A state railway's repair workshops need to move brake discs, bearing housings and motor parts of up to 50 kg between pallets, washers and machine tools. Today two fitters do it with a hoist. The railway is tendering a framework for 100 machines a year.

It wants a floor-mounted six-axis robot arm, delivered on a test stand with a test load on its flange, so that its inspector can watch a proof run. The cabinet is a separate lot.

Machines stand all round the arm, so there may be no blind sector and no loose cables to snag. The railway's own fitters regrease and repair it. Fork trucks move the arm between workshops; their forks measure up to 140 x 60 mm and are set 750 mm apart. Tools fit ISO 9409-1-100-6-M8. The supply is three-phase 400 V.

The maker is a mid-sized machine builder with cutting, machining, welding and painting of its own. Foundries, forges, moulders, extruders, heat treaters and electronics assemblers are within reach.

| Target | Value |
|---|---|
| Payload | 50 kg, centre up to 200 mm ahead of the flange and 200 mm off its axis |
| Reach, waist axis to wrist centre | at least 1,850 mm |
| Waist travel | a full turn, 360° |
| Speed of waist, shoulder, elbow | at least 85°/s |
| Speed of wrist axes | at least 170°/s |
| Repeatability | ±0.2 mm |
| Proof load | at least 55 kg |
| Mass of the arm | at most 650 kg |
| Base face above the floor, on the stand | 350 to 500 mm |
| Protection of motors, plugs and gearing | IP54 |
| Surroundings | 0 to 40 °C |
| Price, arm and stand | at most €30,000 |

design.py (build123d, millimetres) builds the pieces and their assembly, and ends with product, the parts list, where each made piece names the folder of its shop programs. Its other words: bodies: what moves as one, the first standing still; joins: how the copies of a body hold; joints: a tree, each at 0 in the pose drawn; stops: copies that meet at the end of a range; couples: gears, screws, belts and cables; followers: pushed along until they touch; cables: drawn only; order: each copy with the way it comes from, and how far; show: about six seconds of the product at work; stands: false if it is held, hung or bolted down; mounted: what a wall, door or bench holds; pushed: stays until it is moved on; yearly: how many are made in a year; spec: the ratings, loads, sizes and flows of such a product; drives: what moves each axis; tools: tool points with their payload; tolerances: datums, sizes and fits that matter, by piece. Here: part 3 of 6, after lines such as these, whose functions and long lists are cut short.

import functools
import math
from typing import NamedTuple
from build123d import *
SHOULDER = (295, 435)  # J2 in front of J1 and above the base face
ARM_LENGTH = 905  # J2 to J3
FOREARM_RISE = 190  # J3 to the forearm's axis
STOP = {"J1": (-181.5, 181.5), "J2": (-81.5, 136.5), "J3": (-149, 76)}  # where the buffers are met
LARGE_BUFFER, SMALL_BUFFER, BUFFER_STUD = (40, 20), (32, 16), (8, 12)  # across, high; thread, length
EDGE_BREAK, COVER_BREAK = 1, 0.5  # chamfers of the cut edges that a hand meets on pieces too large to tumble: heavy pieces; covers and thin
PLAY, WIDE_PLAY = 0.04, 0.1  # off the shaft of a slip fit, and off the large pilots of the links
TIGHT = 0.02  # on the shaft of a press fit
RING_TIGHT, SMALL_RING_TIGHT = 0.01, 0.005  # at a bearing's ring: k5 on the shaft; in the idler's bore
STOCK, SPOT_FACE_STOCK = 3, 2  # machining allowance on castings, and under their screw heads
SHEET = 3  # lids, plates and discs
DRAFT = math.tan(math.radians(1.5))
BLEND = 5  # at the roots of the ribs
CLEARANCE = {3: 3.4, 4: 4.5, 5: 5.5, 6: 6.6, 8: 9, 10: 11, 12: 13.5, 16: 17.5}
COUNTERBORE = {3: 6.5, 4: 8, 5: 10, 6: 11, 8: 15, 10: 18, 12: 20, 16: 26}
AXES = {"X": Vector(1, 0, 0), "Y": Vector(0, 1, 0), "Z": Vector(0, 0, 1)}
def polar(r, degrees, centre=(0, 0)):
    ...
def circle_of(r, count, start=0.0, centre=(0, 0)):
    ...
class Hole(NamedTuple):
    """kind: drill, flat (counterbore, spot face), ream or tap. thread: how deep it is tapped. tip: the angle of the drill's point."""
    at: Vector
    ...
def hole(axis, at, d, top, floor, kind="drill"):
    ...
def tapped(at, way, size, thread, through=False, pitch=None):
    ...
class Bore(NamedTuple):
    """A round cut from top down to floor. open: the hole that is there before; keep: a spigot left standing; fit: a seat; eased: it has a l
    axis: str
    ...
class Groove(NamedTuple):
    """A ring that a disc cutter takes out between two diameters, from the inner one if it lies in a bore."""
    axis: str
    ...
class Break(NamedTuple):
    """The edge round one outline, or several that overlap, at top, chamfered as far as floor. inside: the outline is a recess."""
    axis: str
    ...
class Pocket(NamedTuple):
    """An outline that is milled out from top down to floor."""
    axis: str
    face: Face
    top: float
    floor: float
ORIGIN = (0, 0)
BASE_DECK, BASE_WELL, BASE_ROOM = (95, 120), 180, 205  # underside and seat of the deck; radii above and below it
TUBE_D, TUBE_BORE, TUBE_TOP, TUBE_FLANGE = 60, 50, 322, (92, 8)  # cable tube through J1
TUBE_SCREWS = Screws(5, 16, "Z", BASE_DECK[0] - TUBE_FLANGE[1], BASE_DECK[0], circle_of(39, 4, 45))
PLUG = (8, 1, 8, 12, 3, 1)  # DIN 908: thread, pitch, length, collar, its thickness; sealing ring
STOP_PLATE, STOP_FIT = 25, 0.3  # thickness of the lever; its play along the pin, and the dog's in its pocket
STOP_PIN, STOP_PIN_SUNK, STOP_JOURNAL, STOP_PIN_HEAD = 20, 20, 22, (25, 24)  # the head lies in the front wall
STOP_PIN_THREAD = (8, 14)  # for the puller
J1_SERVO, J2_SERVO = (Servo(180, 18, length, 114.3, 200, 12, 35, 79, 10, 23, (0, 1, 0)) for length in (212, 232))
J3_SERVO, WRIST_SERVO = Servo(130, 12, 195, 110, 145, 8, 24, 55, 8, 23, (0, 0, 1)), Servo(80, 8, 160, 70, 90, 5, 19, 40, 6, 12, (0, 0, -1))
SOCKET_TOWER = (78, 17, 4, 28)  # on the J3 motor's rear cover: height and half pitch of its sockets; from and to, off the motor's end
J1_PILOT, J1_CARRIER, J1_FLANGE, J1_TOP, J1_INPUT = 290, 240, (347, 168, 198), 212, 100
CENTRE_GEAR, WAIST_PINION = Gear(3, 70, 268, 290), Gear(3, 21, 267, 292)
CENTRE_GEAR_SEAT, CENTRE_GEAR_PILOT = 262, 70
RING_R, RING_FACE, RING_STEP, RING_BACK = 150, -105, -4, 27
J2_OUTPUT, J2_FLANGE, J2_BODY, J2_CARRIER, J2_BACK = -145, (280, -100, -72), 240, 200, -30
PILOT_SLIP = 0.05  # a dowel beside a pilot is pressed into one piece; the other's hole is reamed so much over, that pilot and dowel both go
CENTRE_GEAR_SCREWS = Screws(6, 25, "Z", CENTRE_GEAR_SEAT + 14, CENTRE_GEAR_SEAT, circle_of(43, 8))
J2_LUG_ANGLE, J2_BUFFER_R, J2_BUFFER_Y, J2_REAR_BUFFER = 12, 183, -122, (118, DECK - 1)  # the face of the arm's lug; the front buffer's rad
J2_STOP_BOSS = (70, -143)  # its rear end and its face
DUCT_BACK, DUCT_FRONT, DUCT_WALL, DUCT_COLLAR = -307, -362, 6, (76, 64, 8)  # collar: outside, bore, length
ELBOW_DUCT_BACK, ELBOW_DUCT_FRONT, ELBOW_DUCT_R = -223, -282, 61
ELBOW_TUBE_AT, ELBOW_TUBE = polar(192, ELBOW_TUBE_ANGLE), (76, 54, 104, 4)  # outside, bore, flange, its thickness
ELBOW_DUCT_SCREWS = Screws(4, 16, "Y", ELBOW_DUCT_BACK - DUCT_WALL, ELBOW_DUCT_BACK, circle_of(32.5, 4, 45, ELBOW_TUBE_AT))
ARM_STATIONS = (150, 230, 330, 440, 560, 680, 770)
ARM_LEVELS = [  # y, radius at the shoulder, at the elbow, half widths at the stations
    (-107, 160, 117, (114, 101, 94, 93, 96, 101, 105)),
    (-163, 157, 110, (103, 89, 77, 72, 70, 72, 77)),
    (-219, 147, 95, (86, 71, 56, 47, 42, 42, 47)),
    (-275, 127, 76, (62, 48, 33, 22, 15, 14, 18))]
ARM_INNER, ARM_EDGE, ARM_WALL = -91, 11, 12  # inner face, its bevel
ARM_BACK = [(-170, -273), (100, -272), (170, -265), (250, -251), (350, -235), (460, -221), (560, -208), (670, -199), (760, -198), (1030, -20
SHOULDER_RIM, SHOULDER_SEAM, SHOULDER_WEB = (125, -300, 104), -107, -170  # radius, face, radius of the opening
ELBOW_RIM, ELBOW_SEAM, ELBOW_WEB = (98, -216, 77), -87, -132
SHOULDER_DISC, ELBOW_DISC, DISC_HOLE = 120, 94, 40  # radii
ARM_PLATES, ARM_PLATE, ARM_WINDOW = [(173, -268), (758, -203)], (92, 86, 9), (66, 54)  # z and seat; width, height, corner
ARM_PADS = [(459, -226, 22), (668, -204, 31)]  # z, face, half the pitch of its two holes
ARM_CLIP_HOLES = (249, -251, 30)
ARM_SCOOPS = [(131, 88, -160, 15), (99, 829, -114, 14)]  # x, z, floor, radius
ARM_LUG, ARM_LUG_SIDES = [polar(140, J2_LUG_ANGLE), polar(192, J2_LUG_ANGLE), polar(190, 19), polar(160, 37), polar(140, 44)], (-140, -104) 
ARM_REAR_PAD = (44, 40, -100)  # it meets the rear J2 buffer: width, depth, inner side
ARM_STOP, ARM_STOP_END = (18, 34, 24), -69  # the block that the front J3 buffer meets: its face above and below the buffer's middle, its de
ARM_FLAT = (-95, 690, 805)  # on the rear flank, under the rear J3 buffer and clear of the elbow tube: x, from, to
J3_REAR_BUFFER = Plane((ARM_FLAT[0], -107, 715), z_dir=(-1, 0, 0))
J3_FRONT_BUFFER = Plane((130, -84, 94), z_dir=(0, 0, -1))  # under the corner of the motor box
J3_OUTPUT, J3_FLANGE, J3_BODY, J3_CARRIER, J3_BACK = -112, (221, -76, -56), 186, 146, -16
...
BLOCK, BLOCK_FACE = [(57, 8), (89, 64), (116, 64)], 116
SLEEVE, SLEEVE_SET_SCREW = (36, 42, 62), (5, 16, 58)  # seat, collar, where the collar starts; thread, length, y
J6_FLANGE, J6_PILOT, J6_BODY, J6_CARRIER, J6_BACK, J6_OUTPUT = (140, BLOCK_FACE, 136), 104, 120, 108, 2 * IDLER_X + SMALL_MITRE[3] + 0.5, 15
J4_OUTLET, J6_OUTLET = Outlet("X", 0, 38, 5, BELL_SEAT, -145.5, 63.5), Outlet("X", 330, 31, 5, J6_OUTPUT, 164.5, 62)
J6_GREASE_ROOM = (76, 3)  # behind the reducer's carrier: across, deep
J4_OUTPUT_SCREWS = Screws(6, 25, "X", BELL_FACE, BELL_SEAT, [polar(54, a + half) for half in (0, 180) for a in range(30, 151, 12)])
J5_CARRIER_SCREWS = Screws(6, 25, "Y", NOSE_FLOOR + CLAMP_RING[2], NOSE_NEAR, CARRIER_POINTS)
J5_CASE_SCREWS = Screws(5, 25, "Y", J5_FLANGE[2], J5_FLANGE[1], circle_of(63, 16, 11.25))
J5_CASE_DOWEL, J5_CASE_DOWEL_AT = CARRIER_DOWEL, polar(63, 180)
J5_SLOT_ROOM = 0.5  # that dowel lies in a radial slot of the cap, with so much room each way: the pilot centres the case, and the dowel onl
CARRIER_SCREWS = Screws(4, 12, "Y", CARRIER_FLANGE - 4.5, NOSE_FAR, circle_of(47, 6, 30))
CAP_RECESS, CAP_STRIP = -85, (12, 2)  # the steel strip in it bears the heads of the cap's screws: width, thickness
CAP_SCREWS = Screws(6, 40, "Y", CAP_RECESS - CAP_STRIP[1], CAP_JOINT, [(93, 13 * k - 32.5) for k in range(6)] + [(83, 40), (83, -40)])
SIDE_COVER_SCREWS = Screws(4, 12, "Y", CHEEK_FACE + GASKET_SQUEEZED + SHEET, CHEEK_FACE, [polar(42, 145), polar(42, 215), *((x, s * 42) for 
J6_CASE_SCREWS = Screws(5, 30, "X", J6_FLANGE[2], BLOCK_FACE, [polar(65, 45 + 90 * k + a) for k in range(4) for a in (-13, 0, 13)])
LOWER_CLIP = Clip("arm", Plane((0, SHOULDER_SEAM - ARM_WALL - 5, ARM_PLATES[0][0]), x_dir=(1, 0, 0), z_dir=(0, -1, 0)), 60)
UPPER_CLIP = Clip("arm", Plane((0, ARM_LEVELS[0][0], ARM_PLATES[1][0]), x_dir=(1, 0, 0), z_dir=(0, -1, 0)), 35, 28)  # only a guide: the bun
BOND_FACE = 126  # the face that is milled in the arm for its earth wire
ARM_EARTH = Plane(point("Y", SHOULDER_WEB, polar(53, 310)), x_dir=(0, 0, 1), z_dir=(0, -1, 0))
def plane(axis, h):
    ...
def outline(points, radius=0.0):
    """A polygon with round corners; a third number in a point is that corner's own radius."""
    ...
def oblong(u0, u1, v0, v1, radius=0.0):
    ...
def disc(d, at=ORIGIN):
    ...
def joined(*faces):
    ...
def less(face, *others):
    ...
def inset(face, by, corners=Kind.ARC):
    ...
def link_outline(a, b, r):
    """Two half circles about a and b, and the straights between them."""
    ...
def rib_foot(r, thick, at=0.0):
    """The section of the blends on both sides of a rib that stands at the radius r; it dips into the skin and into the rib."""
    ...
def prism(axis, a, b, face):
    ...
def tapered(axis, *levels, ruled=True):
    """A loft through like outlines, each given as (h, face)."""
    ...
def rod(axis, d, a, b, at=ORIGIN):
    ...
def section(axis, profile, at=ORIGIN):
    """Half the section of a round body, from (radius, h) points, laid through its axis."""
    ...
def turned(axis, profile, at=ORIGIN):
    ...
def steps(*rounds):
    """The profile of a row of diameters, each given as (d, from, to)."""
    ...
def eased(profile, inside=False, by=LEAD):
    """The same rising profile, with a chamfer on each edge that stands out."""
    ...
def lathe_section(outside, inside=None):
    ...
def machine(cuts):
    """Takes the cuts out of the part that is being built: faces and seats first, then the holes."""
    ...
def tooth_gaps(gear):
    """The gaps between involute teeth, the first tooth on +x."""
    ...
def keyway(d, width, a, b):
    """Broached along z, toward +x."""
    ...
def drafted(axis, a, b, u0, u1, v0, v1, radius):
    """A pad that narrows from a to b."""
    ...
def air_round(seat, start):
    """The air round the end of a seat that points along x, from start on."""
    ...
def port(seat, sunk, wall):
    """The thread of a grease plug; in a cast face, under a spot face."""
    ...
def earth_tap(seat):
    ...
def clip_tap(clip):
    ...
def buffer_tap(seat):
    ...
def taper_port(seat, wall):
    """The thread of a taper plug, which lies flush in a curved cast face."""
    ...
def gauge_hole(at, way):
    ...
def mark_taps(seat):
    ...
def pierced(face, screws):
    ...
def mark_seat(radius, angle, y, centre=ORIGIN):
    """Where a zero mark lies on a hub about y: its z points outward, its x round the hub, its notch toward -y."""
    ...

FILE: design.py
# ================================================================ upper arm
def arm_outline(shoulder, elbow, widths, shrink=0.0):
    """Both hubs and the waisted shank between them, as seen along J2."""
    low, high = shoulder - shrink, elbow - shrink
    edges = [Edge.make_three_point_arc(polar(low, 158), (0, -low), polar(low, 22)),
             Edge.make_three_point_arc(polar(high, -12, (0, ARM_LENGTH)), (0, ARM_LENGTH + high), polar(high, 192, (0, ARM_LENGTH)))]
    for side in (1, -1):
        flank = [polar(low, 22), *((w - shrink, z) for w, z in zip(widths, ARM_STATIONS)), polar(high, -12, (0, ARM_LENGTH))]
        ways = [Vector(side * x, z) for x, z in (polar(1, 112), polar(1, 78))]
        edges.append(Edge.make_spline([Vector(side * x, z) for x, z in flank], ways, parameters=[z for _, z in flank], scale=False))
    return Face(Wire(edges))


def beyond_back(shrink):
    """All that lies outside the arm's sloping outer face."""
    line = [Vector(y + shrink, z) for z, y in ARM_BACK]
    corners = [line[-1], Vector(-400, line[-1].Y), Vector(-400, line[0].Y), line[0]]
    back = Edge.make_spline(line, [Vector(0, 1), Vector(0, 1)], parameters=[p.Y for p in line], scale=False)
    return prism("X", -200, 200, Face(Wire([back, *(Edge.make_line(a, b) for a, b in zip(corners, corners[1:]))])))


def arm_shank(shrink):
    flanks = tapered("Y", *((y, arm_outline(*row, shrink)) for y, *row in ARM_LEVELS), ruled=False)
    return flanks.cut(beyond_back(shrink))


def mark_pad(seat, depth=12):
    return seat * drafted("Z", -depth, 0, -MARK[0] / 2 - 3, MARK[0] / 2 + 3, -MARK[1] / 2 - 2, MARK[1] / 2 + 2, 3)


ARM_MARK = mark_seat(118.5, MARK_ANGLE, -98.5, (0, ARM_LENGTH)) * Rot(0, 0, 180)  # the notches of a pair face each other
ELBOW_MARK = mark_seat(120, MARK_ANGLE, -75)
FOREARM_MARK = Location(Plane((668, -81.5, 0), x_dir=(0, 0, -1), z_dir=(0, -1, 0)))
BELL_MARK = Location(Plane((BELL_BLOCK[0] + 8, -BELL_BLOCK[3], 0), x_dir=(0, 0, 1), z_dir=(0, -1, 0)))
NECK_MARK = Location(Plane((-116, -48, 0), x_dir=(0, 0, -1), z_dir=(0, -1, 0)))


def arm_block(face, outer, inner):
    """A lug on the arm, widest at the parting."""
    parting = ARM_LEVELS[0][0]
    return tapered("Y", *((y, inset(face, 0.01 + DRAFT * abs(y - parting))) for y in (outer, parting, inner)))


def j2_rear_pad():
    (x, z), (width, depth, _) = J2_REAR_BUFFER, ARM_REAR_PAD
    return Rot(0, 0, STOP["J2"][0]) * Pos(x - SHOULDER[0], z + LARGE_BUFFER[1] - SHOULDER[1]) * oblong(-width / 2, width / 2, 0, depth, 3)


def j3_front_block():
    (x, _, z), (above, below, depth) = J3_FRONT_BUFFER.origin, ARM_STOP
    return Pos(0, ARM_LENGTH) * Rot(0, 0, -STOP["J3"][1]) * Pos(x, z - SMALL_BUFFER[1]) * outline([(-above, 0), (-above, -depth), (below + 6, -depth - 14), (below, 0)], 3)


def arm_flat(grow=0.0):
    x, start, end = ARM_FLAT
    return outline([(x + grow, start), (x + grow, end), (x - 40 + grow, end + 40), (x - 40 + grow, start - 40)])


@functools.cache
def upper_arm_outside():
    widest, *row = ARM_LEVELS[0]
    margin, depth, corner = ARM_PLATE_PAD
    elbow, width, height = (0, ARM_LENGTH), ARM_PLATE[0] / 2 + margin, ARM_PLATE[1] / 2 + margin
    with BuildPart() as arm:
        add(arm_shank(0))
        add(tapered("Y", (widest, arm_outline(*row)), (ARM_INNER - 6, arm_outline(*row, 3)), (ARM_INNER, arm_outline(*row, ARM_EDGE))))
        add(turned("Y", [(0, SHOULDER_RIM[1] - STOCK), (SHOULDER_RIM[0], SHOULDER_RIM[1] - STOCK), (SHOULDER_RIM[0] + 12, -205), (0, -205)]))
        add(turned("Y", [(0, ELBOW_RIM[1] - STOCK), (ELBOW_RIM[0], ELBOW_RIM[1] - STOCK), (ELBOW_RIM[0] + 7, -150), (0, -150)], elbow))
        add(turned("Y", [(0, widest), (DRUM_RING, widest), (DRUM_RING - 1, ELBOW_SEAM + STOCK), (0, ELBOW_SEAM + STOCK)], elbow))
        for z, y in ARM_PLATES:
            add(drafted("Y", y + depth, y - 2, -width, width, z - height, z + height, corner))
        for z, y, half in ARM_PADS:
            add(drafted("Y", y + 12, y, -half - 11, half + 11, z - 13, z + 13, 6))
        add(arm_block(j3_front_block(), widest - 4, ARM_STOP_END))
        add(arm_block(j2_rear_pad(), J2_STOP_BOSS[1], ARM_REAR_PAD[2]))
        add(tapered("Y", *((y, arm_flat(DRAFT * abs(y - widest))) for y in (-150, widest, ARM_INNER + 5))), mode=Mode.SUBTRACT)
        add(turned("Y", [(0, SHOULDER_SEAM + STOCK), (RING_R + 22, SHOULDER_SEAM + STOCK), (RING_R + 28, -80), (0, -80)]), mode=Mode.SUBTRACT)  # clears the turret's ring
        add(arm_block(outline(ARM_LUG), *ARM_LUG_SIDES))
        add(mark_pad(ARM_MARK))
        for x, z, floor, r in ARM_SCOOPS:
            for side in (1, -1):
                add(tapered("Y", *((y, link_outline((side * x, z), (side * (x + 50), z), r + grow)) for y, grow in ((floor, 0), (floor - 130, 3.5)))), mode=Mode.SUBTRACT)
    return arm.part


@functools.cache
def upper_arm_cores():
    """One core for the whole inside, with prints through both hubs and both windows, and one for the seat of each reducer."""
    elbow = (0, ARM_LENGTH)
    with BuildPart() as core:
        add(arm_shank(ARM_WALL + 1))
        add([rod("Y", 2 * RING_R - 20, SHOULDER_WEB - STOCK, -100), prism("Y", SHOULDER_WEB - STOCK, -100, oblong(-170, 170, -170, 85))], mode=Mode.SUBTRACT)
        add(rod("Y", 2 * RING_R + 80, SHOULDER_SEAM - ARM_WALL - 5, -100), mode=Mode.SUBTRACT)
        add(rod("Y", 240, ELBOW_WEB - STOCK, -100, elbow), mode=Mode.SUBTRACT)
        add(prism("Y", -145, -100, arm_flat(ARM_WALL + 7)), mode=Mode.SUBTRACT)
        for x, z, floor, r in ARM_SCOOPS:
            for side in (1, -1):
                add(prism("Y", floor + 10, -290, link_outline((side * x, z), (side * (x + 50), z), r + 11)), mode=Mode.SUBTRACT)
        for at, web, (_, face, r) in ((ORIGIN, SHOULDER_WEB, SHOULDER_RIM), (elbow, ELBOW_WEB, ELBOW_RIM)):
            add(turned("Y", [(0, web - STOCK), (r - 1.5, web - STOCK), (r, face - STOCK), (r - 4, face - 50), (0, face - 50)], at))
        for z, y in ARM_PLATES:
            add(drafted("Y", y + 40, y - 40, -ARM_WINDOW[0] / 2, ARM_WINDOW[0] / 2, z - ARM_WINDOW[1] / 2, z + ARM_WINDOW[1] / 2, 10))
    return [core.part, turned("Y", [(0, J2_OUTPUT + STOCK), (J2_BODY / 2 + 2, J2_OUTPUT + STOCK), (J2_BODY / 2 + 4, -116), (142, -116), (143, SHOULDER_SEAM + STOCK), (140, -70), (0, -70)]),
            turned("Y", [(0, J3_OUTPUT + STOCK), (J3_BODY / 2 + 2, J3_OUTPUT + STOCK), (J3_BODY / 2 + 3, -92), (105, -92), (106, ELBOW_SEAM + STOCK), (103, -50), (0, -50)], elbow)]


def upper_arm_cuts():
    elbow, width, height, hub = (0, ARM_LENGTH), ARM_PLATE[0] / 2 + 12, ARM_PLATE[1] / 2 + 0.5, ARM_LEVELS[0][1]
    gate = inset(inset(less(oblong(-45, 45, -hub - 33, 0), disc(2 * hub - 2)), 11), -11)
    clips = [tapped(Vector(s * half, y - 1, z), AXES["Y"], 6, 8) for z, y, half in (*ARM_PADS, ARM_CLIP_HOLES) for s in (1, -1)]
    return [
        Pocket("Y", gate, SHOULDER_SEAM + STOCK, SHOULDER_SEAM - 0.5),  # where the gate was
        Bore("Y", ORIGIN, 2 * RING_R + 4, SHOULDER_SEAM + STOCK, SHOULDER_SEAM, open=280),
        Bore("Y", ORIGIN, J2_CARRIER, J2_OUTPUT + STOCK, J2_OUTPUT, fit=True), Bore("Y", ORIGIN, 60, J2_OUTPUT, SHOULDER_WEB - STOCK - 1),
        *J2_OUTPUT_SCREWS.clear_from_behind(),
        Bore("Y", elbow, 2 * DRUM_RING + 6, ELBOW_SEAM + STOCK, ELBOW_SEAM, open=206),
        Bore("Y", elbow, J3_CARRIER, J3_OUTPUT + STOCK, J3_OUTPUT, fit=True), Bore("Y", elbow, 50, J3_OUTPUT, ELBOW_WEB - STOCK - 1),
        *J3_OUTPUT_SCREWS.about(*elbow).clear_from_behind(),
        *J2_OUTLET.holes(), *J3_OUTLET.holes(), buffer_tap(J3_REAR_BUFFER), gauge_hole(Vector(-hub, SHOULDER_SEAM - 6, 0), AXES["X"]),
        Bore("Y", ORIGIN, 2 * SHOULDER_RIM[0] + 10, SHOULDER_RIM[1] - STOCK, SHOULDER_RIM[1], open=2 * SHOULDER_RIM[2]),
        Bore("Y", elbow, 2 * ELBOW_RIM[0] + 10, ELBOW_RIM[1] - STOCK, ELBOW_RIM[1], open=2 * ELBOW_RIM[2]),
        *(Pocket("Y", oblong(-width, width, z - height - 5.5 * k, z + height + 5.5 * (1 - k), 9), y - 2, y) for k, (z, y) in enumerate(ARM_PLATES)),
        Bore("Y", ORIGIN, BOND_FACE, SHOULDER_WEB - STOCK, SHOULDER_WEB, open=60), earth_tap(ARM_EARTH), clip_tap(LOWER_CLIP), clip_tap(UPPER_CLIP),
        *(hole("Y", at, COUNTERBORE[16], SHOULDER_WEB - STOCK, SHOULDER_WEB, "flat") for at in J2_OUTPUT_SCREWS.points),
        *(hole("Y", at, COUNTERBORE[12] + 2, ELBOW_WEB - STOCK, ELBOW_WEB, "flat") for at in J3_OUTPUT_SCREWS.about(*elbow).points),
        *SHOULDER_DISC_SCREWS.taps(), *ELBOW_DISC_SCREWS.about(*elbow).taps(), *LOWER_PLATE_SCREWS._replace(length=16).taps(), *UPPER_PLATE_SCREWS.taps(), *clips, *mark_taps(ARM_MARK)]


def upper_arm_breaks():
    """Round both rims, at both seams, and round the pads of both plates."""
    elbow, step, (margin, depth, corner) = (0, ARM_LENGTH), SHOULDER_SEAM + STOCK, ARM_PLATE_PAD
    width, height = (size / 2 + margin - DRAFT * depth for size in ARM_PLATE[:2])
    pad = oblong(-height, height, -width, width, corner)
    return [*(Break("Y", [disc(2 * r, at)], face, face + EDGE_BREAK) for at, (r, face, _) in ((ORIGIN, SHOULDER_RIM), (elbow, ELBOW_RIM))),
            Break("Y", [disc(2 * DRUM_RING - 2, elbow)], ELBOW_SEAM, ELBOW_SEAM - EDGE_BREAK), Break("Y", [disc(2 * RING_R + 4)], step, step - EDGE_BREAK, True),
            *(Break("Y", [Pos(0, z) * Rot(0, 0, turn) * air_round(pad, -free)], y, y + EDGE_BREAK, True) for (z, y), turn, free in zip(ARM_PLATES, (90, -90), ARM_PLATE_FREE))]


def make_upper_arm():
    with BuildPart() as arm:
        add(upper_arm_outside())
        add(upper_arm_cores(), mode=Mode.SUBTRACT)
        machine(upper_arm_cuts() + upper_arm_breaks())
    return arm.part


def disc_half(radius, screws):
    with BuildPart() as half:
        with BuildSketch():
            Circle(radius)
            Circle(DISC_HOLE, mode=Mode.SUBTRACT)
            with Locations((0, 0.1)):
                Rectangle(3 * radius, 2 * radius, align=(Align.CENTER, Align.MAX), mode=Mode.SUBTRACT)
            with Locations(screws.points[:len(HALF_ANGLES)]):
                Circle(CLEARANCE[screws.size] / 2, mode=Mode.SUBTRACT)
        extrude(amount=SHEET)
    return half.part


def make_shoulder_disc_half():
    return disc_half(SHOULDER_DISC, SHOULDER_DISC_SCREWS)


def shoulder_disc_top_cuts():
    return DISC_BLANKING_SCREW._replace(axis="Z", seat=2 * SHEET, joint=SHEET).taps(through=SHEET)


def make_shoulder_disc_top():
    with BuildPart() as half:
        add(make_shoulder_disc_half())
        machine(shoulder_disc_top_cuts())
    return half.part


def make_elbow_disc_half():
    return disc_half(ELBOW_DISC, ELBOW_DISC_SCREWS)


def make_arm_plate():
    with BuildPart() as plate:
        with BuildSketch():
            RectangleRounded(*ARM_PLATE)
            with Locations(ARM_PLATE_POINTS):
                Circle(CLEARANCE[4] / 2, mode=Mode.SUBTRACT)
        extrude(amount=SHEET)
    return plate.part


def make_zero_mark():
    length, width, thick, pitch = MARK
    with BuildPart() as mark:
        with BuildSketch():
            RectangleRounded(length, width, 1)
            with GridLocations(pitch, 0, 2, 1):
                Circle(CLEARANCE[3] / 2, mode=Mode.SUBTRACT)
            with Locations((0, width / 2)):
                Polygon((-1.5, 0), (0, -2), (1.5, 0), align=None, mode=Mode.SUBTRACT)  # the notch that is lined up
        extrude(amount=thick)
    return mark.part


# ================================================================ elbow housing
def box_outline(near, top, shrink=0.0, lean=BOX_LEAN):
    """Roof and floor lean toward the far side."""
    y0, y1, z0, z1, bevel = near + shrink, BOX_FAR - shrink, BOX_FLOOR + shrink, top - shrink, BOX_BEVEL - 0.6 * shrink
    return outline([(y0, z0 + lean / 5), (ELBOW_PARTING, z0, 0), (y1, z0 + lean), (y1, z1 - bevel - lean), (y1 - bevel, z1 - lean), (ELBOW_PARTING, z1, 0), (y0, z1 - bevel)], 6)


def under_barrel(edge):
    """Whether it is the root of a rib on the barrel."""
    _, y, z = edge.center()
    return z < FOREARM_RISE - 60 and abs(math.hypot(y, z - FOREARM_RISE) - BARREL_R) < 0.1 and any(abs(abs(y - at) - ELBOW_RIB_THICK / 2) < 0.1 for at in ELBOW_RIBS)


def elbow_lug():
    x, _, z = J3_REAR_BUFFER.origin
    return Rot(0, 0, STOP["J3"][0]) * Pos(x - SMALL_BUFFER[1], z - ARM_LENGTH) * Rot(0, 0, 180) * outline(ELBOW_LUG, 3)


@functools.cache
def elbow_housing_outside():
    axis, step = (0, FOREARM_RISE), BOX_FRONT - 45
    bump = lambda half, top: outline([(-half - 22, 60, 0), (half + 22, 60, 0), (half, top, 16), (-half, top, 16)])
    bumps = tapered("X", *((x, bump(half, top)) for x, half, top in PINION_BUMP))
    with BuildPart() as housing:
        drum = [(0, DRUM_FACE - STOCK), (DRUM_RING - 0.5, DRUM_FACE - STOCK), (DRUM_RING, ELBOW_PARTING), (DRUM_R, -40), (DRUM_TIP, DRUM_END + STOCK), (0, DRUM_END + STOCK)]
        revolve(section("Y", drum), Axis.Y)
        add(prism("X", BOX_REAR - STOCK, step, box_outline(BOX_NEAR, BOX_TOP)))
        add(tapered("X", (step, box_outline(BOX_NEAR, BOX_TOP)), (step + 14, box_outline(BOX_FRONT_NEAR + 3, BOX_TOP + 4)), (BOX_FRONT - 6, box_outline(BOX_FRONT_NEAR, BOX_TOP + 4)), (BOX_FRONT, box_outline(BOX_FRONT_NEAR, BOX_TOP + 4, 5))))
        barrel = [(0, BOX_FRONT - 8), (BARREL_R, BOX_FRONT - 8), (BARREL_R, BARREL_END - 16), (BARREL_FLANGE, BARREL_END - 11), (BARREL_FLANGE, BARREL_END + STOCK), (0, BARREL_END + STOCK)]
        revolve(section("X", barrel, axis), Axis((0, *axis), (1, 0, 0)))
        add([Pos(0, *axis) * bumps, Pos(0, *axis) * Rot(-90, 0, 0) * bumps])
        add(Pos(0, *axis) * Rot(NEAR_BUMP_ANGLE, 0, 0) * tapered("X", *((x, bump(half, top)) for x, half, top in NEAR_BUMP)))
        for y in ELBOW_RIBS:
            add(prism("Y", y - ELBOW_RIB_THICK / 2, y + ELBOW_RIB_THICK / 2, outline([(*p, r) for p, r in zip(ELBOW_RIB, (0, 0, 250, 90, 0, 0, 0))])))
        fillet([edge for edge in housing.edges().filter_by(GeomType.LINE) if under_barrel(edge)], BLEND)
        for y, r in zip(ELBOW_RIBS, (DRUM_RING - 0.5, DRUM_R - 1, DRUM_TIP + 1.5)):
            add(Rot(0, -33, 0) * Solid.revolve(rib_foot(r, ELBOW_RIB_THICK, y), 39, Axis.Y))
        add(prism("Y", ELBOW_RIBS[0], ELBOW_RIBS[-1], outline([(95, 36), (176, 36), (185, 45), (95, 45)])))
        add(rod("Y", 26, FILLER_FACE - 1, -55, FILLER_AT))
        add(rod("Y", ELBOW_TUBE[2] + 4, BOX_NEAR - 2, BOX_NEAR + 4, ELBOW_TUBE_AT))
        add(prism("Y", BOX_FRONT_NEAR - 6, BOX_NEAR + 4, outline([(88, 96), (112, 97), (112, 122), (100, 124)], 3)))  # the lug beside the hub
        add(mark_pad(ELBOW_MARK))
        add(Location(J3_FRONT_BUFFER) * rod("Z", SMALL_BUFFER[0] + 1, -18, 0))
        add(tapered("Y", *((y, inset(elbow_lug(), 0.01 + DRAFT * abs(y - BOX_NEAR))) for y in (BOX_NEAR + 2, ELBOW_LUG_END))))
        add(prism("X", BOX_FRONT - BOX_RECESS[1], BOX_FRONT + 1, outline(BOX_RECESS[0], 3)), mode=Mode.SUBTRACT)
    return housing.part


@functools.cache
def elbow_housing_cores():
    """The motor box with the drum of the J3 motor, the gear chamber, and the seat of the J3 reducer."""
    with BuildPart() as room:
        add(prism("X", BOX_REAR - 10, WRIST_MOTOR_SEAT - STOCK, box_outline(BOX_NEAR, BOX_TOP, BOX_WALL, 0.5)))
        add(rod("Y", 2 * DRUM_R + 4, DRUM_FACE - 5, DRUM_END + 5), mode=Mode.SUBTRACT)
        add([rod("X", 18, BOX_REAR - STOCK, BOX_REAR + 22, at) for at in REAR_COVER_SCREWS.points], mode=Mode.SUBTRACT)
        add(prism("Y", BOX_NEAR, ELBOW_LUG_BACKING[4], less(oblong(*ELBOW_LUG_BACKING[:4], 12), disc(ELBOW_TUBE[2] + 2, ELBOW_TUBE_AT))), mode=Mode.SUBTRACT)
        add(Location(J3_FRONT_BUFFER) * rod("Z", SMALL_BUFFER[0], -22, 0), mode=Mode.SUBTRACT)
        add(turned("Y", [(0, J3_MOTOR_SEAT + STOCK), (DRUM_ROOM, J3_MOTOR_SEAT + STOCK, 4), (DRUM_ROOM, DRUM_END + STOCK), (DRUM_ROOM - 4, DRUM_END + 45), (0, DRUM_END + 45)]))
        add(prism("Z", 60, 125, oblong(-35, 35, 40, 115, 14)))  # the way of the J3 motor's cables
        add([rod("X", MOTOR_RECESS, WRIST_MOTOR_SEAT - STOCK - 1, WRIST_MOTOR_SEAT + 5, at) for at in (J4_MOTOR_AT, J5_MOTOR_AT, J6_MOTOR_AT)])
    seat = [(0, DRUM_FACE - 45), (J3_FLANGE[0] / 2 - 6, DRUM_FACE - 45), (J3_FLANGE[0] / 2 - 2, DRUM_FACE - STOCK), (J3_FLANGE[0] / 2 - 2, J3_FLANGE[2] - STOCK), (J3_BODY / 2 - STOCK, J3_FLANGE[2] - STOCK),
            (J3_BODY / 2 - STOCK, J3_BACK + 2), (0, J3_BACK + 2)]
    return [room.part, rod("X", BARREL_BORE - 2 * STOCK, BOX_FRONT, BARREL_END + 10, (0, FOREARM_RISE)), turned("Y", seat)]


def elbow_housing_cuts():
    axis, half = (0, FOREARM_RISE), WRIST_SERVO.flange / 2
    low, high, top, far, wide = axis[1] - half - 10, axis[1] + half + 10, J4_MOTOR_AT[1] + half + 1, J5_MOTOR_AT[0] + half + 6, half + 20
    seats = outline([(-wide, low), (far, low), (far, high), (wide, high, 5), (wide, top), (-wide, top)], 31.8)
    return [
        Bore("Y", ORIGIN, 2 * DRUM_RING + 8, DRUM_FACE - STOCK - 2, DRUM_FACE, open=J3_FLANGE[0] - 4),
        Bore("Y", ORIGIN, J3_FLANGE[0] + 2, DRUM_FACE, J3_FLANGE[2], open=J3_BODY - 2 * STOCK),
        Bore("Y", ORIGIN, J3_BODY, J3_FLANGE[2], J3_BACK + 2, open=J3_BODY - 2 * STOCK, fit=True),
        Bore("Y", ORIGIN, J3_SERVO.pilot, J3_BACK + 2, J3_MOTOR_SEAT + STOCK + 1, fit=True), *J3_CASE_SCREWS.taps(),
        Bore("Y", ELBOW_TUBE_AT, ELBOW_TUBE[2] + 6, BOX_FRONT_NEAR, BOX_NEAR), Bore("Y", ELBOW_TUBE_AT, ELBOW_TUBE[1] + 6, BOX_NEAR, BOX_NEAR + BOX_WALL + 2),
        *ELBOW_TUBE_SCREWS.taps(through=BOX_WALL),
        Bore("Y", ORIGIN, 2 * DRUM_R + 6, DRUM_END + STOCK, DRUM_END, open=2 * DRUM_ROOM), Bore("Y", ORIGIN, 172, J3_MOTOR_SEAT + STOCK, J3_MOTOR_SEAT, open=J3_SERVO.pilot),
        *J3_MOTOR_SCREWS.taps(), *DRUM_CAP_SCREWS.taps(),
        Pocket("X", less(box_outline(BOX_NEAR, BOX_TOP, -8), box_outline(BOX_NEAR, BOX_TOP, 30)), BOX_REAR - STOCK, BOX_REAR),
        Pocket("X", seats, WRIST_MOTOR_SEAT - STOCK, WRIST_MOTOR_SEAT),
        *(Bore("X", at, WRIST_SERVO.pilot, WRIST_MOTOR_SEAT, WRIST_MOTOR_SEAT + 4, open=MOTOR_RECESS, fit=True, eased=False) for at in (J4_MOTOR_AT, J5_MOTOR_AT, J6_MOTOR_AT)),
        *(hole("X", at, PINION_POCKET, WRIST_MOTOR_SEAT + 4, end, "flat") for at, end in ((J4_MOTOR_AT, PINION_POCKET_END), (J5_MOTOR_AT, PINION_POCKET_END), (J6_MOTOR_AT, BOX_FRONT + 1))),
        *WRIST_MOTOR_SCREWS.taps(), *J6_MOTOR_SCREWS.taps(), *REAR_COVER_SCREWS.taps(),
        Bore("X", axis, 2 * BARREL_FLANGE + 8, BARREL_END + STOCK, BARREL_END, open=BARREL_BORE - 2 * STOCK),
        Bore("X", axis, BARREL_BORE, BARREL_END, FOREARM_SPIGOT - 3, open=BARREL_BORE - 2 * STOCK, fit=True),
        Bore("X", axis, 2 * BARREL_FLANGE + 40, BARREL_END, BARREL_END - BARREL_SEAM[1], keep=2 * (BARREL_FLANGE - BARREL_SEAM[0])),
        *FOREARM_SCREWS.about(*axis).taps(), *port(ELBOW_PLUG, 1, 58), *mark_taps(ELBOW_MARK),
        taper_port(DRUM_PLUG, 22), taper_port(BARREL_PLUG, 30), buffer_tap(J3_FRONT_BUFFER), hole("Y", *BOX_HOLE[:2], BOX_NEAR, BOX_NEAR + BOX_HOLE[2])]


def make_elbow_housing():
    with BuildPart() as housing:
        add(elbow_housing_outside())
        add(elbow_housing_cores(), mode=Mode.SUBTRACT)
        machine(elbow_housing_cuts())
    return housing.part


@functools.cache
def drum_cap_outside():
    with BuildPart() as cap:
        revolve(section("Y", [(0, DRUM_CAP_END), (DRUM_TIP - 2, DRUM_CAP_END, 22), (DRUM_TIP, DRUM_END - 2), (0, DRUM_END - 2)]), Axis.Y)
        for x, z in DRUM_CAP_SCREWS.points:
            add(tapered("Y", *((y, link_outline((x, z), (1.3 * x, 1.3 * z), r)) for y, r in ((DRUM_CAP_SCREWS.seat + SPOT_FACE_STOCK, 5.2), (DRUM_CAP_END + 1, 6.5)))), mode=Mode.SUBTRACT)
    return cap.part


def drum_cap_cores():
    """With room for the sockets of the J3 motor."""
    height, half, start, _ = SOCKET_TOWER
    side = J3_SERVO.socket / 2 + 3.5
    room = turned("Y", [(0, DRUM_END - 30), (DRUM_ROOM - 3, DRUM_END - 30), (DRUM_ROOM - 1, DRUM_END - 2), (DRUM_ROOM - 3, DRUM_CAP_END - 7, 12), (0, DRUM_CAP_END - 7)])
    return [room.fuse(prism("Y", DRUM_END - 30, J3_MOTOR_SEAT + J3_SERVO.length - start + 2, oblong(-half - side, half + side, 0, height + side, side)))]


def drum_cap_cuts():
    return [Bore("Y", ORIGIN, 2 * DRUM_R + 8, DRUM_END - 2, DRUM_END, open=2 * DRUM_ROOM), *DRUM_CAP_SCREWS.clear_from_behind(),
            *(hole("Y", at, COUNTERBORE[DRUM_CAP_SCREWS.size], DRUM_CAP_END, DRUM_CAP_SCREWS.seat, "flat") for at in DRUM_CAP_SCREWS.points)]


def make_drum_cap():
    with BuildPart() as cap:
        add(drum_cap_outside())
        add(drum_cap_cores(), mode=Mode.SUBTRACT)
        machine(drum_cap_cuts())
    return cap.part


def rear_cover_cuts():
    y0, y1, z0, z1 = REAR_COVER_BULGE
    return [Pocket("X", oblong(y0 + 4, y1 - 4, z0 + 4, z1 - 4, 16), BOX_REAR, REAR_COVER_END + 4), *REAR_COVER_SCREWS.clear_from_behind(),
            Pocket("X", less(box_outline(BOX_NEAR, BOX_TOP, -14), oblong(y0, y1, z0, z1, 20)), REAR_COVER_END, REAR_COVER_SCREWS.seat)]

def make_rear_cover():
    with BuildPart() as cover:
        extrude(plane("X", BOX_REAR) * box_outline(BOX_NEAR, BOX_TOP, 1), BOX_REAR - REAR_COVER_END, dir=(-1, 0, 0))
        machine(rear_cover_cuts())
    return cover.part


def motor_spacer_outline():
    half = WRIST_SERVO.flange / 2
    return oblong(-half, half, -half, half, 11)


def motor_spacer_cuts():
    pilot, screws = WRIST_SERVO.pilot, circle_of(WRIST_SERVO.circle / 2, 4, 45)
    return [Bore("Z", ORIGIN, pilot, 0, 4, fit=True), Bore("Z", ORIGIN, PINION_POCKET, 4, SPACER_LENGTH + 4), *(hole("Z", at, CLEARANCE[5], 0, SPACER_LENGTH + 3) for at in screws),
            Bore("Z", ORIGIN, 120, SPACER_LENGTH + 3, SPACER_LENGTH, keep=pilot - PLAY, fit=True)]


def make_motor_spacer():
    with BuildPart() as spacer:
        extrude(motor_spacer_outline(), SPACER_LENGTH + 3, dir=(0, 0, 1))
        machine(motor_spacer_cuts())
    return spacer.part


# ================================================================ forearm
@functools.cache
def forearm_outside():
    nose, start = FOREARM_NOSE
    skin = [Vector(r, x) for r, x in FOREARM_SKIN]
    back = [skin[-1], *(Vector(*p) for p in FOREARM_COLLAR), Vector(FOREARM_COLLAR[-1][0], FOREARM_END + STOCK), Vector(0, FOREARM_END + STOCK), Vector(0, start - STOCK), Vector(nose / 2, start - STOCK),
            Vector(nose / 2 + 2, FOREARM_SPIGOT - STOCK), Vector(BARREL_BORE / 2 + STOCK, FOREARM_SPIGOT - STOCK), Vector(BARREL_BORE / 2 + STOCK, BARREL_END - STOCK),
            Vector(BARREL_FLANGE, BARREL_END - STOCK), Vector(BARREL_FLANGE, FOREARM_FLANGE_END - 2), Vector(BARREL_FLANGE - 3, FOREARM_FLANGE_END), Vector(75, FOREARM_FLANGE_END + 5)]
    length, width, top = FOREARM_PAD
    with BuildPart() as forearm:
        with BuildSketch(Plane(ORIGIN, x_dir=(0, 1, 0), z_dir=(0, 0, -1))):
            with BuildLine():
                Polyline(*back)
                RadiusArc(back[-1], (65, 283), 14)
                Spline((65, 283), *skin[1:])
            make_face()
        revolve(axis=Axis.X)
        wedge = drafted("Y", 45, 105, BARREL_END, FOREARM_END, -FOREARM_RIB_THICK / 2 - 1, FOREARM_RIB_THICK / 2 + 1, 0)
        rib = prism("Z", -FOREARM_RIB_THICK, FOREARM_RIB_THICK, outline([(x, r) for r, x in FOREARM_RIB])) & wedge
        foot = tapered("X", *((x, rib_foot(r, FOREARM_RIB_THICK + 1)) for r, x in FOREARM_RIB_FOOT))
        add([Rot(90 * k, 0, 0) * rib for k in range(4)])
        add([Rot(90 * k, 0, 0) * foot for k in range(4)])
        for x in FOREARM_PADS:
            add(tapered("Z", (42, oblong(x - length / 2 - 2, x + length / 2 + 2, -width / 2 - 2, width / 2 + 2, 4)), (top, oblong(x - length / 2, x + length / 2, -width / 2, width / 2, 4))))
        add(mark_pad(FOREARM_MARK, 9))
    return forearm.part


def forearm_cores():
    start, bore, seal, seal_end = FOREARM_NOSE[1], 31, SEALS["J4"][1] / 2 - STOCK, J4_SEAL_AT + SEALS["J4"][2] + 1
    return [turned("X", [(0, start - 10), (bore, start - 10), (bore, 262), (FOREARM_WALL_R + 6, 290), (FOREARM_WALL_R, 400), (FOREARM_WALL_R, 600), (seal, 615),
                         (seal, seal_end), (J4_PILOT / 2 - STOCK, seal_end), (J4_PILOT / 2 - STOCK, FOREARM_END + 10), (0, FOREARM_END + 10)])]


def forearm_cuts():
    nose, start = FOREARM_NOSE
    _, outside, width = BEARINGS["6910"]
    return [
        Bore("X", ORIGIN, 2 * BARREL_FLANGE + 10, FOREARM_SPIGOT, BARREL_END, keep=BARREL_BORE + 2 * STOCK + 2),
        Bore("X", ORIGIN, nose + 10, start - STOCK, start, open=62), Bore("X", ORIGIN, BARREL_BORE + 26, FOREARM_SPIGOT - STOCK, FOREARM_SPIGOT, keep=nose + 6),
        Bore("X", ORIGIN, BARREL_BORE + 42, FOREARM_SPIGOT, BARREL_END, keep=BARREL_BORE - PLAY, fit=True),
        Bore("X", ORIGIN, outside, start, ROLL_BEARING + width, open=62, fit=True), Bore("X", ORIGIN, SEALS["roll"][1], ROLL_BEARING + width, ROLL_BEARING + width + 9, open=62, fit=True),
        Groove("X", ORIGIN, outside - 1, CIRCLIPS[outside][0], ROLL_BEARING - CIRCLIPS[outside][1], ROLL_BEARING), *FOREARM_SCREWS._replace(seat=FOREARM_FLANGE_END + 5).clear_from_behind(),
        Bore("X", ORIGIN, 172, FOREARM_END + STOCK, FOREARM_END, open=J4_PILOT - 2 * STOCK), Bore("X", ORIGIN, J4_FLANGE[0] + 2, FOREARM_END, J4_FLANGE[1], open=J4_PILOT - 2 * STOCK),
        Bore("X", ORIGIN, J4_PILOT, J4_FLANGE[1], J4_BACK - 2, open=J4_PILOT - 2 * STOCK, fit=True), *J4_CASE_SCREWS.taps(),
        Bore("X", ORIGIN, SEALS["J4"][1], J4_SEAL_AT + SEALS["J4"][2] + 1, J4_SEAL_AT, open=SEALS["J4"][1] - 2 * STOCK, fit=True), taper_port(FOREARM_PLUG, 27),
        *(Groove("X", at, CLEARANCE[8], 14, FOREARM_FLANGE_END, FOREARM_FLANGE_END + 5) for at in FOREARM_SCREWS.points),  # spot-faced backward, through the holes
        *(tapped(Vector(x, s * 18, FOREARM_PAD[2]), -AXES["Z"], 6, 12) for x in FOREARM_PADS for s in (1, -1)), *mark_taps(FOREARM_MARK),
        *(Break("X", [disc(d)], FOREARM_END, FOREARM_END - COVER_BREAK, inside) for d, inside in ((2 * FOREARM_COLLAR[-1][0], False), (J4_FLANGE[0] + 2, True)))]


def make_forearm():
    with BuildPart() as forearm:
        add(forearm_outside())
        add(forearm_cores(), mode=Mode.SUBTRACT)
        machine(forearm_cuts())
    return forearm.part


# ================================================================ wrist
@functools.cache
def wrist_body_outside():
    start, end, width, face = BELL_BLOCK
    with BuildPart() as body:
        skin = [(0, BELL_START - STOCK), (BELL[0][0], BELL_START - STOCK), *BELL[1:], (NECK_R + 3, BELL_FACE + 3), (NECK_R, -108), (NECK_R, -10), (0, -10)]
        revolve(section("X", skin), Axis.X)
        revolve(section("Y", [(0, NOSE_NEAR - STOCK), (NOSE_R - 1, NOSE_NEAR - STOCK), (NOSE_R + 0.5, 0), (NOSE_R - 1, NOSE_FAR + STOCK), (0, NOSE_FAR + STOCK)]), Axis.Y)
        add(drafted("Y", -66, -face, start, end, -width / 2, width / 2, 3))
        add(mark_pad(NECK_MARK, 9))
    return body.part


def wrist_body_cores():
    """The hollow of the bell, and the chamber of the mitre gears."""
    bell = turned("X", [(0, BELL_START - 10), (BELL_HOLLOW / 2, BELL_START - 10), (BELL_HOLLOW / 2, V_RING_FACE - STOCK), (J4_CARRIER / 2 - STOCK, V_RING_FACE - STOCK), (J4_CARRIER / 2 - STOCK, BELL_SEAT - STOCK),
                        (27, BELL_SEAT - STOCK), (27, -43), (31, -39), (31, 0), (0, 0)])
    return [bell.fuse(rod("Y", NOSE_BORE - 2 * STOCK, NOSE_FLOOR + STOCK, NOSE_FAR + 10))]


def wrist_body_cuts():
    outside, shoulder = BEARINGS["3206"][1], BACKING_RING[2] - BIG_MITRE[3]
    way_out, plug_thread = J4_OUTLET.holes()
    plug_flat = Hole(J4_OUTLET.plug.offset(7).origin, plug_thread.way, PLUG[0] + 2, 7, "flat")
    return [
        Bore("X", ORIGIN, 180, BELL_START - STOCK, BELL_START, open=BELL_HOLLOW), Bore("X", ORIGIN, BELL_MOUTH[0], BELL_START, BELL_START + BELL_MOUTH[1], open=BELL_HOLLOW),
        way_out, plug_flat, plug_thread._replace(tip=140), Bore("X", ORIGIN, 146, V_RING_FACE - STOCK, V_RING_FACE, open=J4_CARRIER - 2 * STOCK),
        Bore("X", ORIGIN, J4_CARRIER + 1.5, V_RING_FACE, BELL_SEAT - STOCK, open=J4_CARRIER - 2 * STOCK), Bore("X", ORIGIN, J4_CARRIER, BELL_SEAT - STOCK, BELL_SEAT, open=54, fit=True, eased=False),
        Bore("X", ORIGIN, outside, BELL_SEAT, shoulder, open=54, fit=True), Bore("X", ORIGIN, outside - 2, shoulder, -39, open=54),
        *J4_OUTPUT_SCREWS._replace(seat=BELL_FACE + 1).clear_from_behind(),
        Bore("Y", ORIGIN, 2 * NOSE_R + 4, NOSE_FAR + STOCK, NOSE_FAR, open=NOSE_BORE - 2 * STOCK), Bore("Y", ORIGIN, NOSE_BORE, NOSE_FAR, NOSE_FLOOR + STOCK, open=NOSE_BORE - 2 * STOCK, fit=True),
        Bore("Y", ORIGIN, NOSE_BORE - 2, NOSE_FLOOR + STOCK, NOSE_FLOOR), Bore("Y", ORIGIN, J5_PILOT, NOSE_FLOOR, NOSE_NEAR - STOCK - 1, fit=True),
        *J5_CARRIER_SCREWS.clear(NOSE_FLOOR), hole("Y", CARRIER_DOWEL_AT, CARRIER_DOWEL[0], NOSE_FLOOR, NOSE_NEAR - STOCK - 1, "ream"), *CARRIER_SCREWS.taps(), taper_port(NOSE_PLUG, 11),
        Bore("Y", ORIGIN, 2 * NOSE_R + 8, NOSE_NEAR - STOCK, NOSE_NEAR, open=J5_PILOT),
        *(tapped(Vector(BELL_BLOCK[1] - 11, -BELL_BLOCK[3], z), AXES["Y"], 5, 6) for z in (7, -7)), *mark_taps(BELL_MARK), *mark_taps(NECK_MARK),
        Groove("X", ORIGIN, 2 * NECK_R + 8, 140, BELL_FACE, BELL_FACE + 3, False),  # the ring that the heads of the J4 screws bear on
        *port(NECK_PLUG, 2, 13)]


def make_wrist_body():
    with BuildPart() as body:
        add(wrist_body_outside())
        add(wrist_body_cores(), mode=Mode.SUBTRACT)
        machine(wrist_body_cuts())
    return body.part


def make_clamp_ring():
    outside, bore, thick = CLAMP_RING
    with BuildPart() as ring:
        extrude(pierced(less(disc(outside), disc(bore)), J5_CARRIER_SCREWS), thick, dir=(0, 0, 1))
    return ring.part


def cap_dowel_holes(side):
    return [hole("Y", at, CAP_DOWEL[0] + DOWEL_SLIP * (side > 0), CAP_JOINT, CAP_JOINT + side * (CAP_DOWEL[1] / 2 + 1), "ream") for at in CAP_DOWELS]


def drop_outline(r, nose, half, corner):
    """A circle that runs out along two tangents to a square nose."""
    turn = math.degrees(math.atan2(half, nose) + math.acos(r / math.hypot(nose, half)))
    third = (360 - 2 * turn) / 3
    round_part = [(*polar(r / math.cos(math.radians(third / 2)), turn + third * (k + 0.5)), r) for k in range(3)]
    return outline([(nose, half, corner), *round_part, (nose, -half, corner)])


@functools.cache
def wrist_cap_outside():
    nose, half = CAP_NOSE
    with BuildPart() as cap:
        levels = [(CAP_JOINT + 2, 0, 0), (-88, 0.8, 0.8), (-94, 2.5, 1.5), (-98, 6, 4)]  # y, less on the round, less on the nose
        add(tapered("Y", *((y, drop_outline(CAP_R - a, nose + 1 - b, half - a, 8)) for y, a, b in levels)))
        revolve(section("Y", [(0, -90), (CAP_R - 7, -90), (CAP_R - 8, -98), (65, CAP_FACE, 20), (0, CAP_FACE)]), Axis.Y)
        add([turned("Y", [(0, -93), (6, -93), (8, -115), (0, -115)], at) for at in CAP_DIMPLES], mode=Mode.SUBTRACT)
    return cap.part


def wrist_cap_cores():
    r = J5_FLANGE[0] / 2
    return [turned("Y", [(0, CAP_JOINT + 20), (r - 3, CAP_JOINT + 20), (r - 1, CAP_JOINT + 2), (r - 2, J5_FLANGE[1] + 2), (J5_BODY / 2 - 2, J5_FLANGE[1] + 2), (J5_BODY / 2 - 3, J5_END - 2, 3), (0, J5_END - 2)])]


def wrist_cap_cuts():
    *row, upper, lower = CAP_SCREWS.points
    front = oblong(row[0][0] - 6.5, CAP_NOSE[0] + 12, row[0][1] - 8, row[-1][1] + 8, 6.5)  # open toward the flange
    recess = joined(front, link_outline(row[-1], upper, 6.5), link_outline(row[0], lower, 6.5))
    slot = link_outline(*(polar(J5_SLOT_ROOM, way, J5_CASE_DOWEL_AT) for way in (0, 180)), (J5_CASE_DOWEL[0] + PILOT_SLIP) / 2)
    return [Pocket("Y", less(drop_outline(CAP_R + 10, CAP_NOSE[0] + 11, CAP_NOSE[1] + 8, 12), disc(110)), CAP_JOINT + 2, CAP_JOINT),
            Bore("Y", ORIGIN, J5_FLANGE[0] + 2, CAP_JOINT, J5_FLANGE[1], open=J5_BODY - 4), Bore("Y", ORIGIN, J5_BODY, J5_FLANGE[1], J5_END - 1, open=J5_BODY - 12, fit=True),
            *J5_CASE_SCREWS.taps(), Pocket("Y", recess, -100, CAP_RECESS), *CAP_SCREWS.clear_from_behind(), *port(CAP_PLUG, 2, 9),
            Pocket("Y", slot, J5_FLANGE[1], J5_FLANGE[1] - J5_CASE_DOWEL[1] / 2 - 1),
            *cap_dowel_holes(-1), gauge_hole(Vector(-CAP_R, CAP_JOINT - 6, 0), AXES["X"])]


def make_wrist_cap():
    with BuildPart() as cap:
        add(wrist_cap_outside())
        add(wrist_cap_cores(), mode=Mode.SUBTRACT)
        machine(wrist_cap_cuts())
    return cap.part


def make_cap_strip():
    (width, thick), (*row, upper, lower) = CAP_STRIP, CAP_SCREWS.points
    with BuildPart() as strip:
        with BuildSketch():
            add([link_outline(a, b, width / 2) for a, b in ((lower, row[0]), (row[0], row[-1]), (row[-1], upper))])
            with Locations(CAP_SCREWS.points):
                Circle(CLEARANCE[CAP_SCREWS.size] / 2, mode=Mode.SUBTRACT)
        extrude(amount=thick)
    return strip.part


def cheek_outline(shrink=0.0):
    return drop_outline(CHEEK_R - shrink, BLOCK_FACE - shrink / 4, CHEEK_R + 1 - shrink, 8)


def gear_room():
    return joined(disc(BEARINGS["6810"][1] + 3), link_outline(ORIGIN, (2 * IDLER_X, 0), CHEEK_GEAR.tip / 2 + 2))


@functools.cache
def tilt_housing_outside():
    def block(shrink, half):
        upper = [(BLOCK[0][0] + shrink, BLOCK[0][1]), (BLOCK[1][0] + shrink - 0.57 * (BLOCK[1][1] - half), half), (BLOCK_FACE + 4 - shrink, half)]
        return outline(upper + [(x, -z) for x, z in upper[::-1]], 3)

    with BuildPart() as housing:
        add(tapered("Y", (CAP_JOINT - 2, block(2, 48)), (CAP_JOINT + 16, block(1.5, BLOCK[1][1] - 1)), (CHEEK_INNER + 5, block(-1, BLOCK[1][1] + 1)), (CHEEK_FACE - 8, block(0, CHEEK_R - 4))))
        add(tapered("Y", (CHEEK_INNER, cheek_outline(3)), (CHEEK_INNER + 5, cheek_outline(-0.5)), (CHEEK_FACE + 2, cheek_outline(CHEEK_TAPER))))
        for side in (1, -1):
            add(tapered("Y", *((y, link_outline((-8, side * 43), (52, side * 43), r)) for y, r in ((CHEEK_INNER - 1, 7), (CHEEK_INNER + 4.5, 4)))), mode=Mode.SUBTRACT)
    return housing.part


def tilt_housing_cuts():
    second = (2 * IDLER_X, 0)
    (seat, collar, collar_start), (track, seal, width) = SLEEVE, SEALS["cheek"]
    return [
        Pocket("Y", cheek_outline(-10), CHEEK_FACE + 2, CHEEK_FACE), Pocket("Y", gear_room(), CHEEK_FACE, CHEEK_FLOOR),
        Bore("Y", ORIGIN, CHEEK_BORE, CHEEK_FLOOR, CHEEK_SEAL_AT + width, fit=True), Bore("Y", ORIGIN, seal, CHEEK_SEAL_AT + width, CHEEK_SEAL_AT, fit=True),
        Bore("Y", ORIGIN, track + 2, CHEEK_SEAL_AT, CHEEK_INNER - 1),
        Bore("Y", second, collar + 1, CHEEK_FLOOR, collar_start), hole("Y", second, seat - 1, collar_start, -18, "flat"), Bore("Y", second, seat, collar_start, CROSS_BEARINGS[0] - 2, open=seat - 1, fit=True),
        hole("Y", (IDLER_X, 0), BEARINGS["618/8"][0], CHEEK_FLOOR, CHEEK_INNER - 2, "ream"), *SIDE_COVER_SCREWS.taps(),
        Pocket("Y", oblong(46, BLOCK_FACE + 12, -60, 60), CAP_JOINT - 2, CAP_JOINT), *CAP_SCREWS.taps(), *cap_dowel_holes(1),
        *(taper_port(seat, wall) for seat, wall in zip(CHEEK_PLUGS, (19, 30))),
        Pocket("X", oblong(CAP_JOINT - 10, CHEEK_FACE + 10, -75, 75), BLOCK_FACE + 5, BLOCK_FACE), Bore("X", ORIGIN, J6_PILOT, BLOCK_FACE, J6_BACK - 0.5, fit=True),
        Bore("X", ORIGIN, J6_GREASE_ROOM[0], J6_BACK - 0.5, J6_BACK - J6_GREASE_ROOM[1]), hole("X", ORIGIN, seat - 1, J6_BACK - J6_GREASE_ROOM[1], second[0], "flat"), *J6_CASE_SCREWS.taps(),
        tapped(Vector(BLOCK_FACE, SLEEVE_SET_SCREW[2], 0), -AXES["X"], SLEEVE_SET_SCREW[0], BLOCK_FACE - second[0] - seat / 2 + 1, True), *port(BLOCK_PLUG, 3, 61)]


def make_tilt_housing():
    with BuildPart() as housing:
        add(tilt_housing_outside())
        machine(tilt_housing_cuts())
    return housing.part


def make_side_cover():
    with BuildPart() as cover:
        extrude(pierced(cheek_outline(CHEEK_TAPER), SIDE_COVER_SCREWS), SHEET, dir=(0, 0, 1))
    return cover.part


def make_side_gasket():
    with BuildPart() as gasket:
        extrude(less(pierced(cheek_outline(CHEEK_TAPER), SIDE_COVER_SCREWS), gear_room()), GASKET, dir=(0, 0, 1))
    return gasket.part


# ================================================================ turned pieces, along z
class Turning(NamedTuple):
    """The rounds (d, from, to) of a turned piece outside and inside, its circlip grooves (seat, the face that the ring bears on, the side that it lies on), and the grooves of its O-rings or snap ring."""
    outside: list
    inside: list = []
    grooves: list = []
    glands: list = []

    def section(self):
        return section("Z", lathe_section(eased(steps(*self.outside)), eased(steps(*self.inside), True)))

    def slots(self):
        return [Groove("Z", ORIGIN, CIRCLIPS[seat][0], seat + 1, z + side * CIRCLIPS[seat][1], z, False) for seat, z, side in self.grooves] + self.glands


def seat_of(bearing):
    return BEARINGS[bearing][0] + RING_TIGHT


def bore_for(bearing, start, play):
    return BEARINGS[bearing][1] + play, start, start + BEARINGS[bearing][2]


def floating_bore(bearing, start):
    return BEARINGS[bearing][1] + FLOAT[0], start, start + BEARINGS[bearing][2] + FLOAT[1]


def set_screw_hole(hub, shaft, z, size):
    """It lies opposite the key."""
    return tapped(Vector(-hub / 2, 0, z), AXES["X"], size, (hub - shaft) / 2 + 1, True)


STOP_PIN_END = STOP_PLATE + 2 * STOP_FIT
STOP_PIN_BLANK = Turning([(STOP_PIN + 2 * TIGHT, -STOP_PIN_SUNK, 0), (STOP_JOURNAL - WIDE_PLAY, 0, STOP_PIN_END), (STOP_PIN_HEAD[0] - PLAY, STOP_PIN_END, STOP_PIN_END + STOP_PIN_HEAD[1])])


def stop_pin_cuts():
    return [tapped(Vector(0, 0, STOP_PIN_END + STOP_PIN_HEAD[1]), -AXES["Z"], *STOP_PIN_THREAD)]


def make_stop_pin():
    return shaft(STOP_PIN_BLANK, cuts=stop_pin_cuts())


CABLE_TUBE = Turning([(TUBE_FLANGE[0], TUBE_SCREWS.seat, BASE_DECK[0]), (TUBE_D - PLAY, BASE_DECK[0], TUBE_TOP)], [(TUBE_BORE, TUBE_SCREWS.seat, TUBE_TOP)])


def cable_tube_cuts():
    return TUBE_SCREWS.clear()


def make_cable_tube():
    with BuildPart() as tube:
        revolve(CABLE_TUBE.section(), Axis.Z)
        machine(cable_tube_cuts())
    return tube.part


ELBOW_TUBE_LENGTH = BOX_NEAR - ELBOW_DUCT_BACK
ELBOW_SLEEVE = Turning([(ELBOW_TUBE[1] + 5.7, -4, 0), (ELBOW_TUBE[2], 0, ELBOW_TUBE[3]), (ELBOW_TUBE[0], ELBOW_TUBE[3], ELBOW_TUBE_LENGTH)], [(ELBOW_TUBE[1], -4, ELBOW_TUBE_LENGTH)])


def elbow_tube_cuts():
    centred = -ELBOW_TUBE_AT[0], -ELBOW_TUBE_AT[1]
    flange = ELBOW_TUBE_SCREWS.about(*centred)._replace(axis="Z", seat=0, joint=ELBOW_TUBE[3])
    return flange.clear() + ELBOW_DUCT_SCREWS.about(*centred)._replace(axis="Z", seat=ELBOW_TUBE_LENGTH + DUCT_WALL, joint=ELBOW_TUBE_LENGTH).taps()


def make_elbow_tube():
    with BuildPart() as tube:
        revolve(ELBOW_SLEEVE.section(), Axis.Z)
        machine(elbow_tube_cuts())
    return tube.part


CENTRE_GEAR_BLANK = Turning(
    [(CENTRE_GEAR_PILOT - PLAY, CENTRE_GEAR_SEAT - 5, CENTRE_GEAR_SEAT), (J1_INPUT, CENTRE_GEAR_SEAT, CENTRE_GEAR.start), (CENTRE_GEAR.tip, CENTRE_GEAR.start, CENTRE_GEAR.end)],
    [(TUBE_D + 3, CENTRE_GEAR_SEAT - 5, CENTRE_GEAR_SCREWS.seat), (170, CENTRE_GEAR_SCREWS.seat, CENTRE_GEAR.end)])


def centre_gear_cuts():
    return CENTRE_GEAR_SCREWS.clear()


def make_centre_gear():
    with BuildPart() as gear:
        revolve(CENTRE_GEAR_BLANK.section(), Axis.Z)
        machine(centre_gear_cuts())
        add(tooth_gaps(CENTRE_GEAR), mode=Mode.SUBTRACT)
    return gear.part


def hub_gear(blank, gear, key, holes=()):
    """A spur gear with a broached keyway."""
    bore, start, end = blank.inside[0]
    with BuildPart() as wheel:
        revolve(blank.section(), Axis.Z)
        add(tooth_gaps(gear), mode=Mode.SUBTRACT)
        if key:
            add(keyway(bore, key, start, end), mode=Mode.SUBTRACT)
        machine(holes)
    return wheel.part


WAIST_HUB, WAIST_SET_SCREW = (52, 335), (8, 8, 320)  # across, end; thread, length, height
WAIST_PINION_BLANK = Turning([(WAIST_PINION.tip, WAIST_PINION.start, WAIST_PINION.end), (WAIST_HUB[0], WAIST_PINION.end, WAIST_HUB[1])], [(J1_SERVO.shaft, WAIST_PINION.start, WAIST_HUB[1])])


def waist_pinion_cuts():
    return [set_screw_hole(WAIST_HUB[0], J1_SERVO.shaft, WAIST_SET_SCREW[2], WAIST_SET_SCREW[0])]


def make_waist_pinion():
    return hub_gear(WAIST_PINION_BLANK, WAIST_PINION, J1_SERVO.key, waist_pinion_cuts())


WRIST_SET_SCREW = (5, 6, 138)
ROLL_PINION_BLANK, BEND_PINION_BLANK = (Turning([(*PINION_HUB, g.start), (g.tip, g.start, g.end)], [(WRIST_SERVO.shaft, PINION_HUB[1], g.end)]) for g in (ROLL_PINION, BEND_PINION))


def wrist_pinion_cuts():
    return [set_screw_hole(PINION_HUB[0], WRIST_SERVO.shaft, WRIST_SET_SCREW[2], WRIST_SET_SCREW[0])]


def make_roll_pinion():
    return hub_gear(ROLL_PINION_BLANK, ROLL_PINION, WRIST_SERVO.key, wrist_pinion_cuts())


def make_bend_pinion():
    return hub_gear(BEND_PINION_BLANK, BEND_PINION, WRIST_SERVO.key, wrist_pinion_cuts())
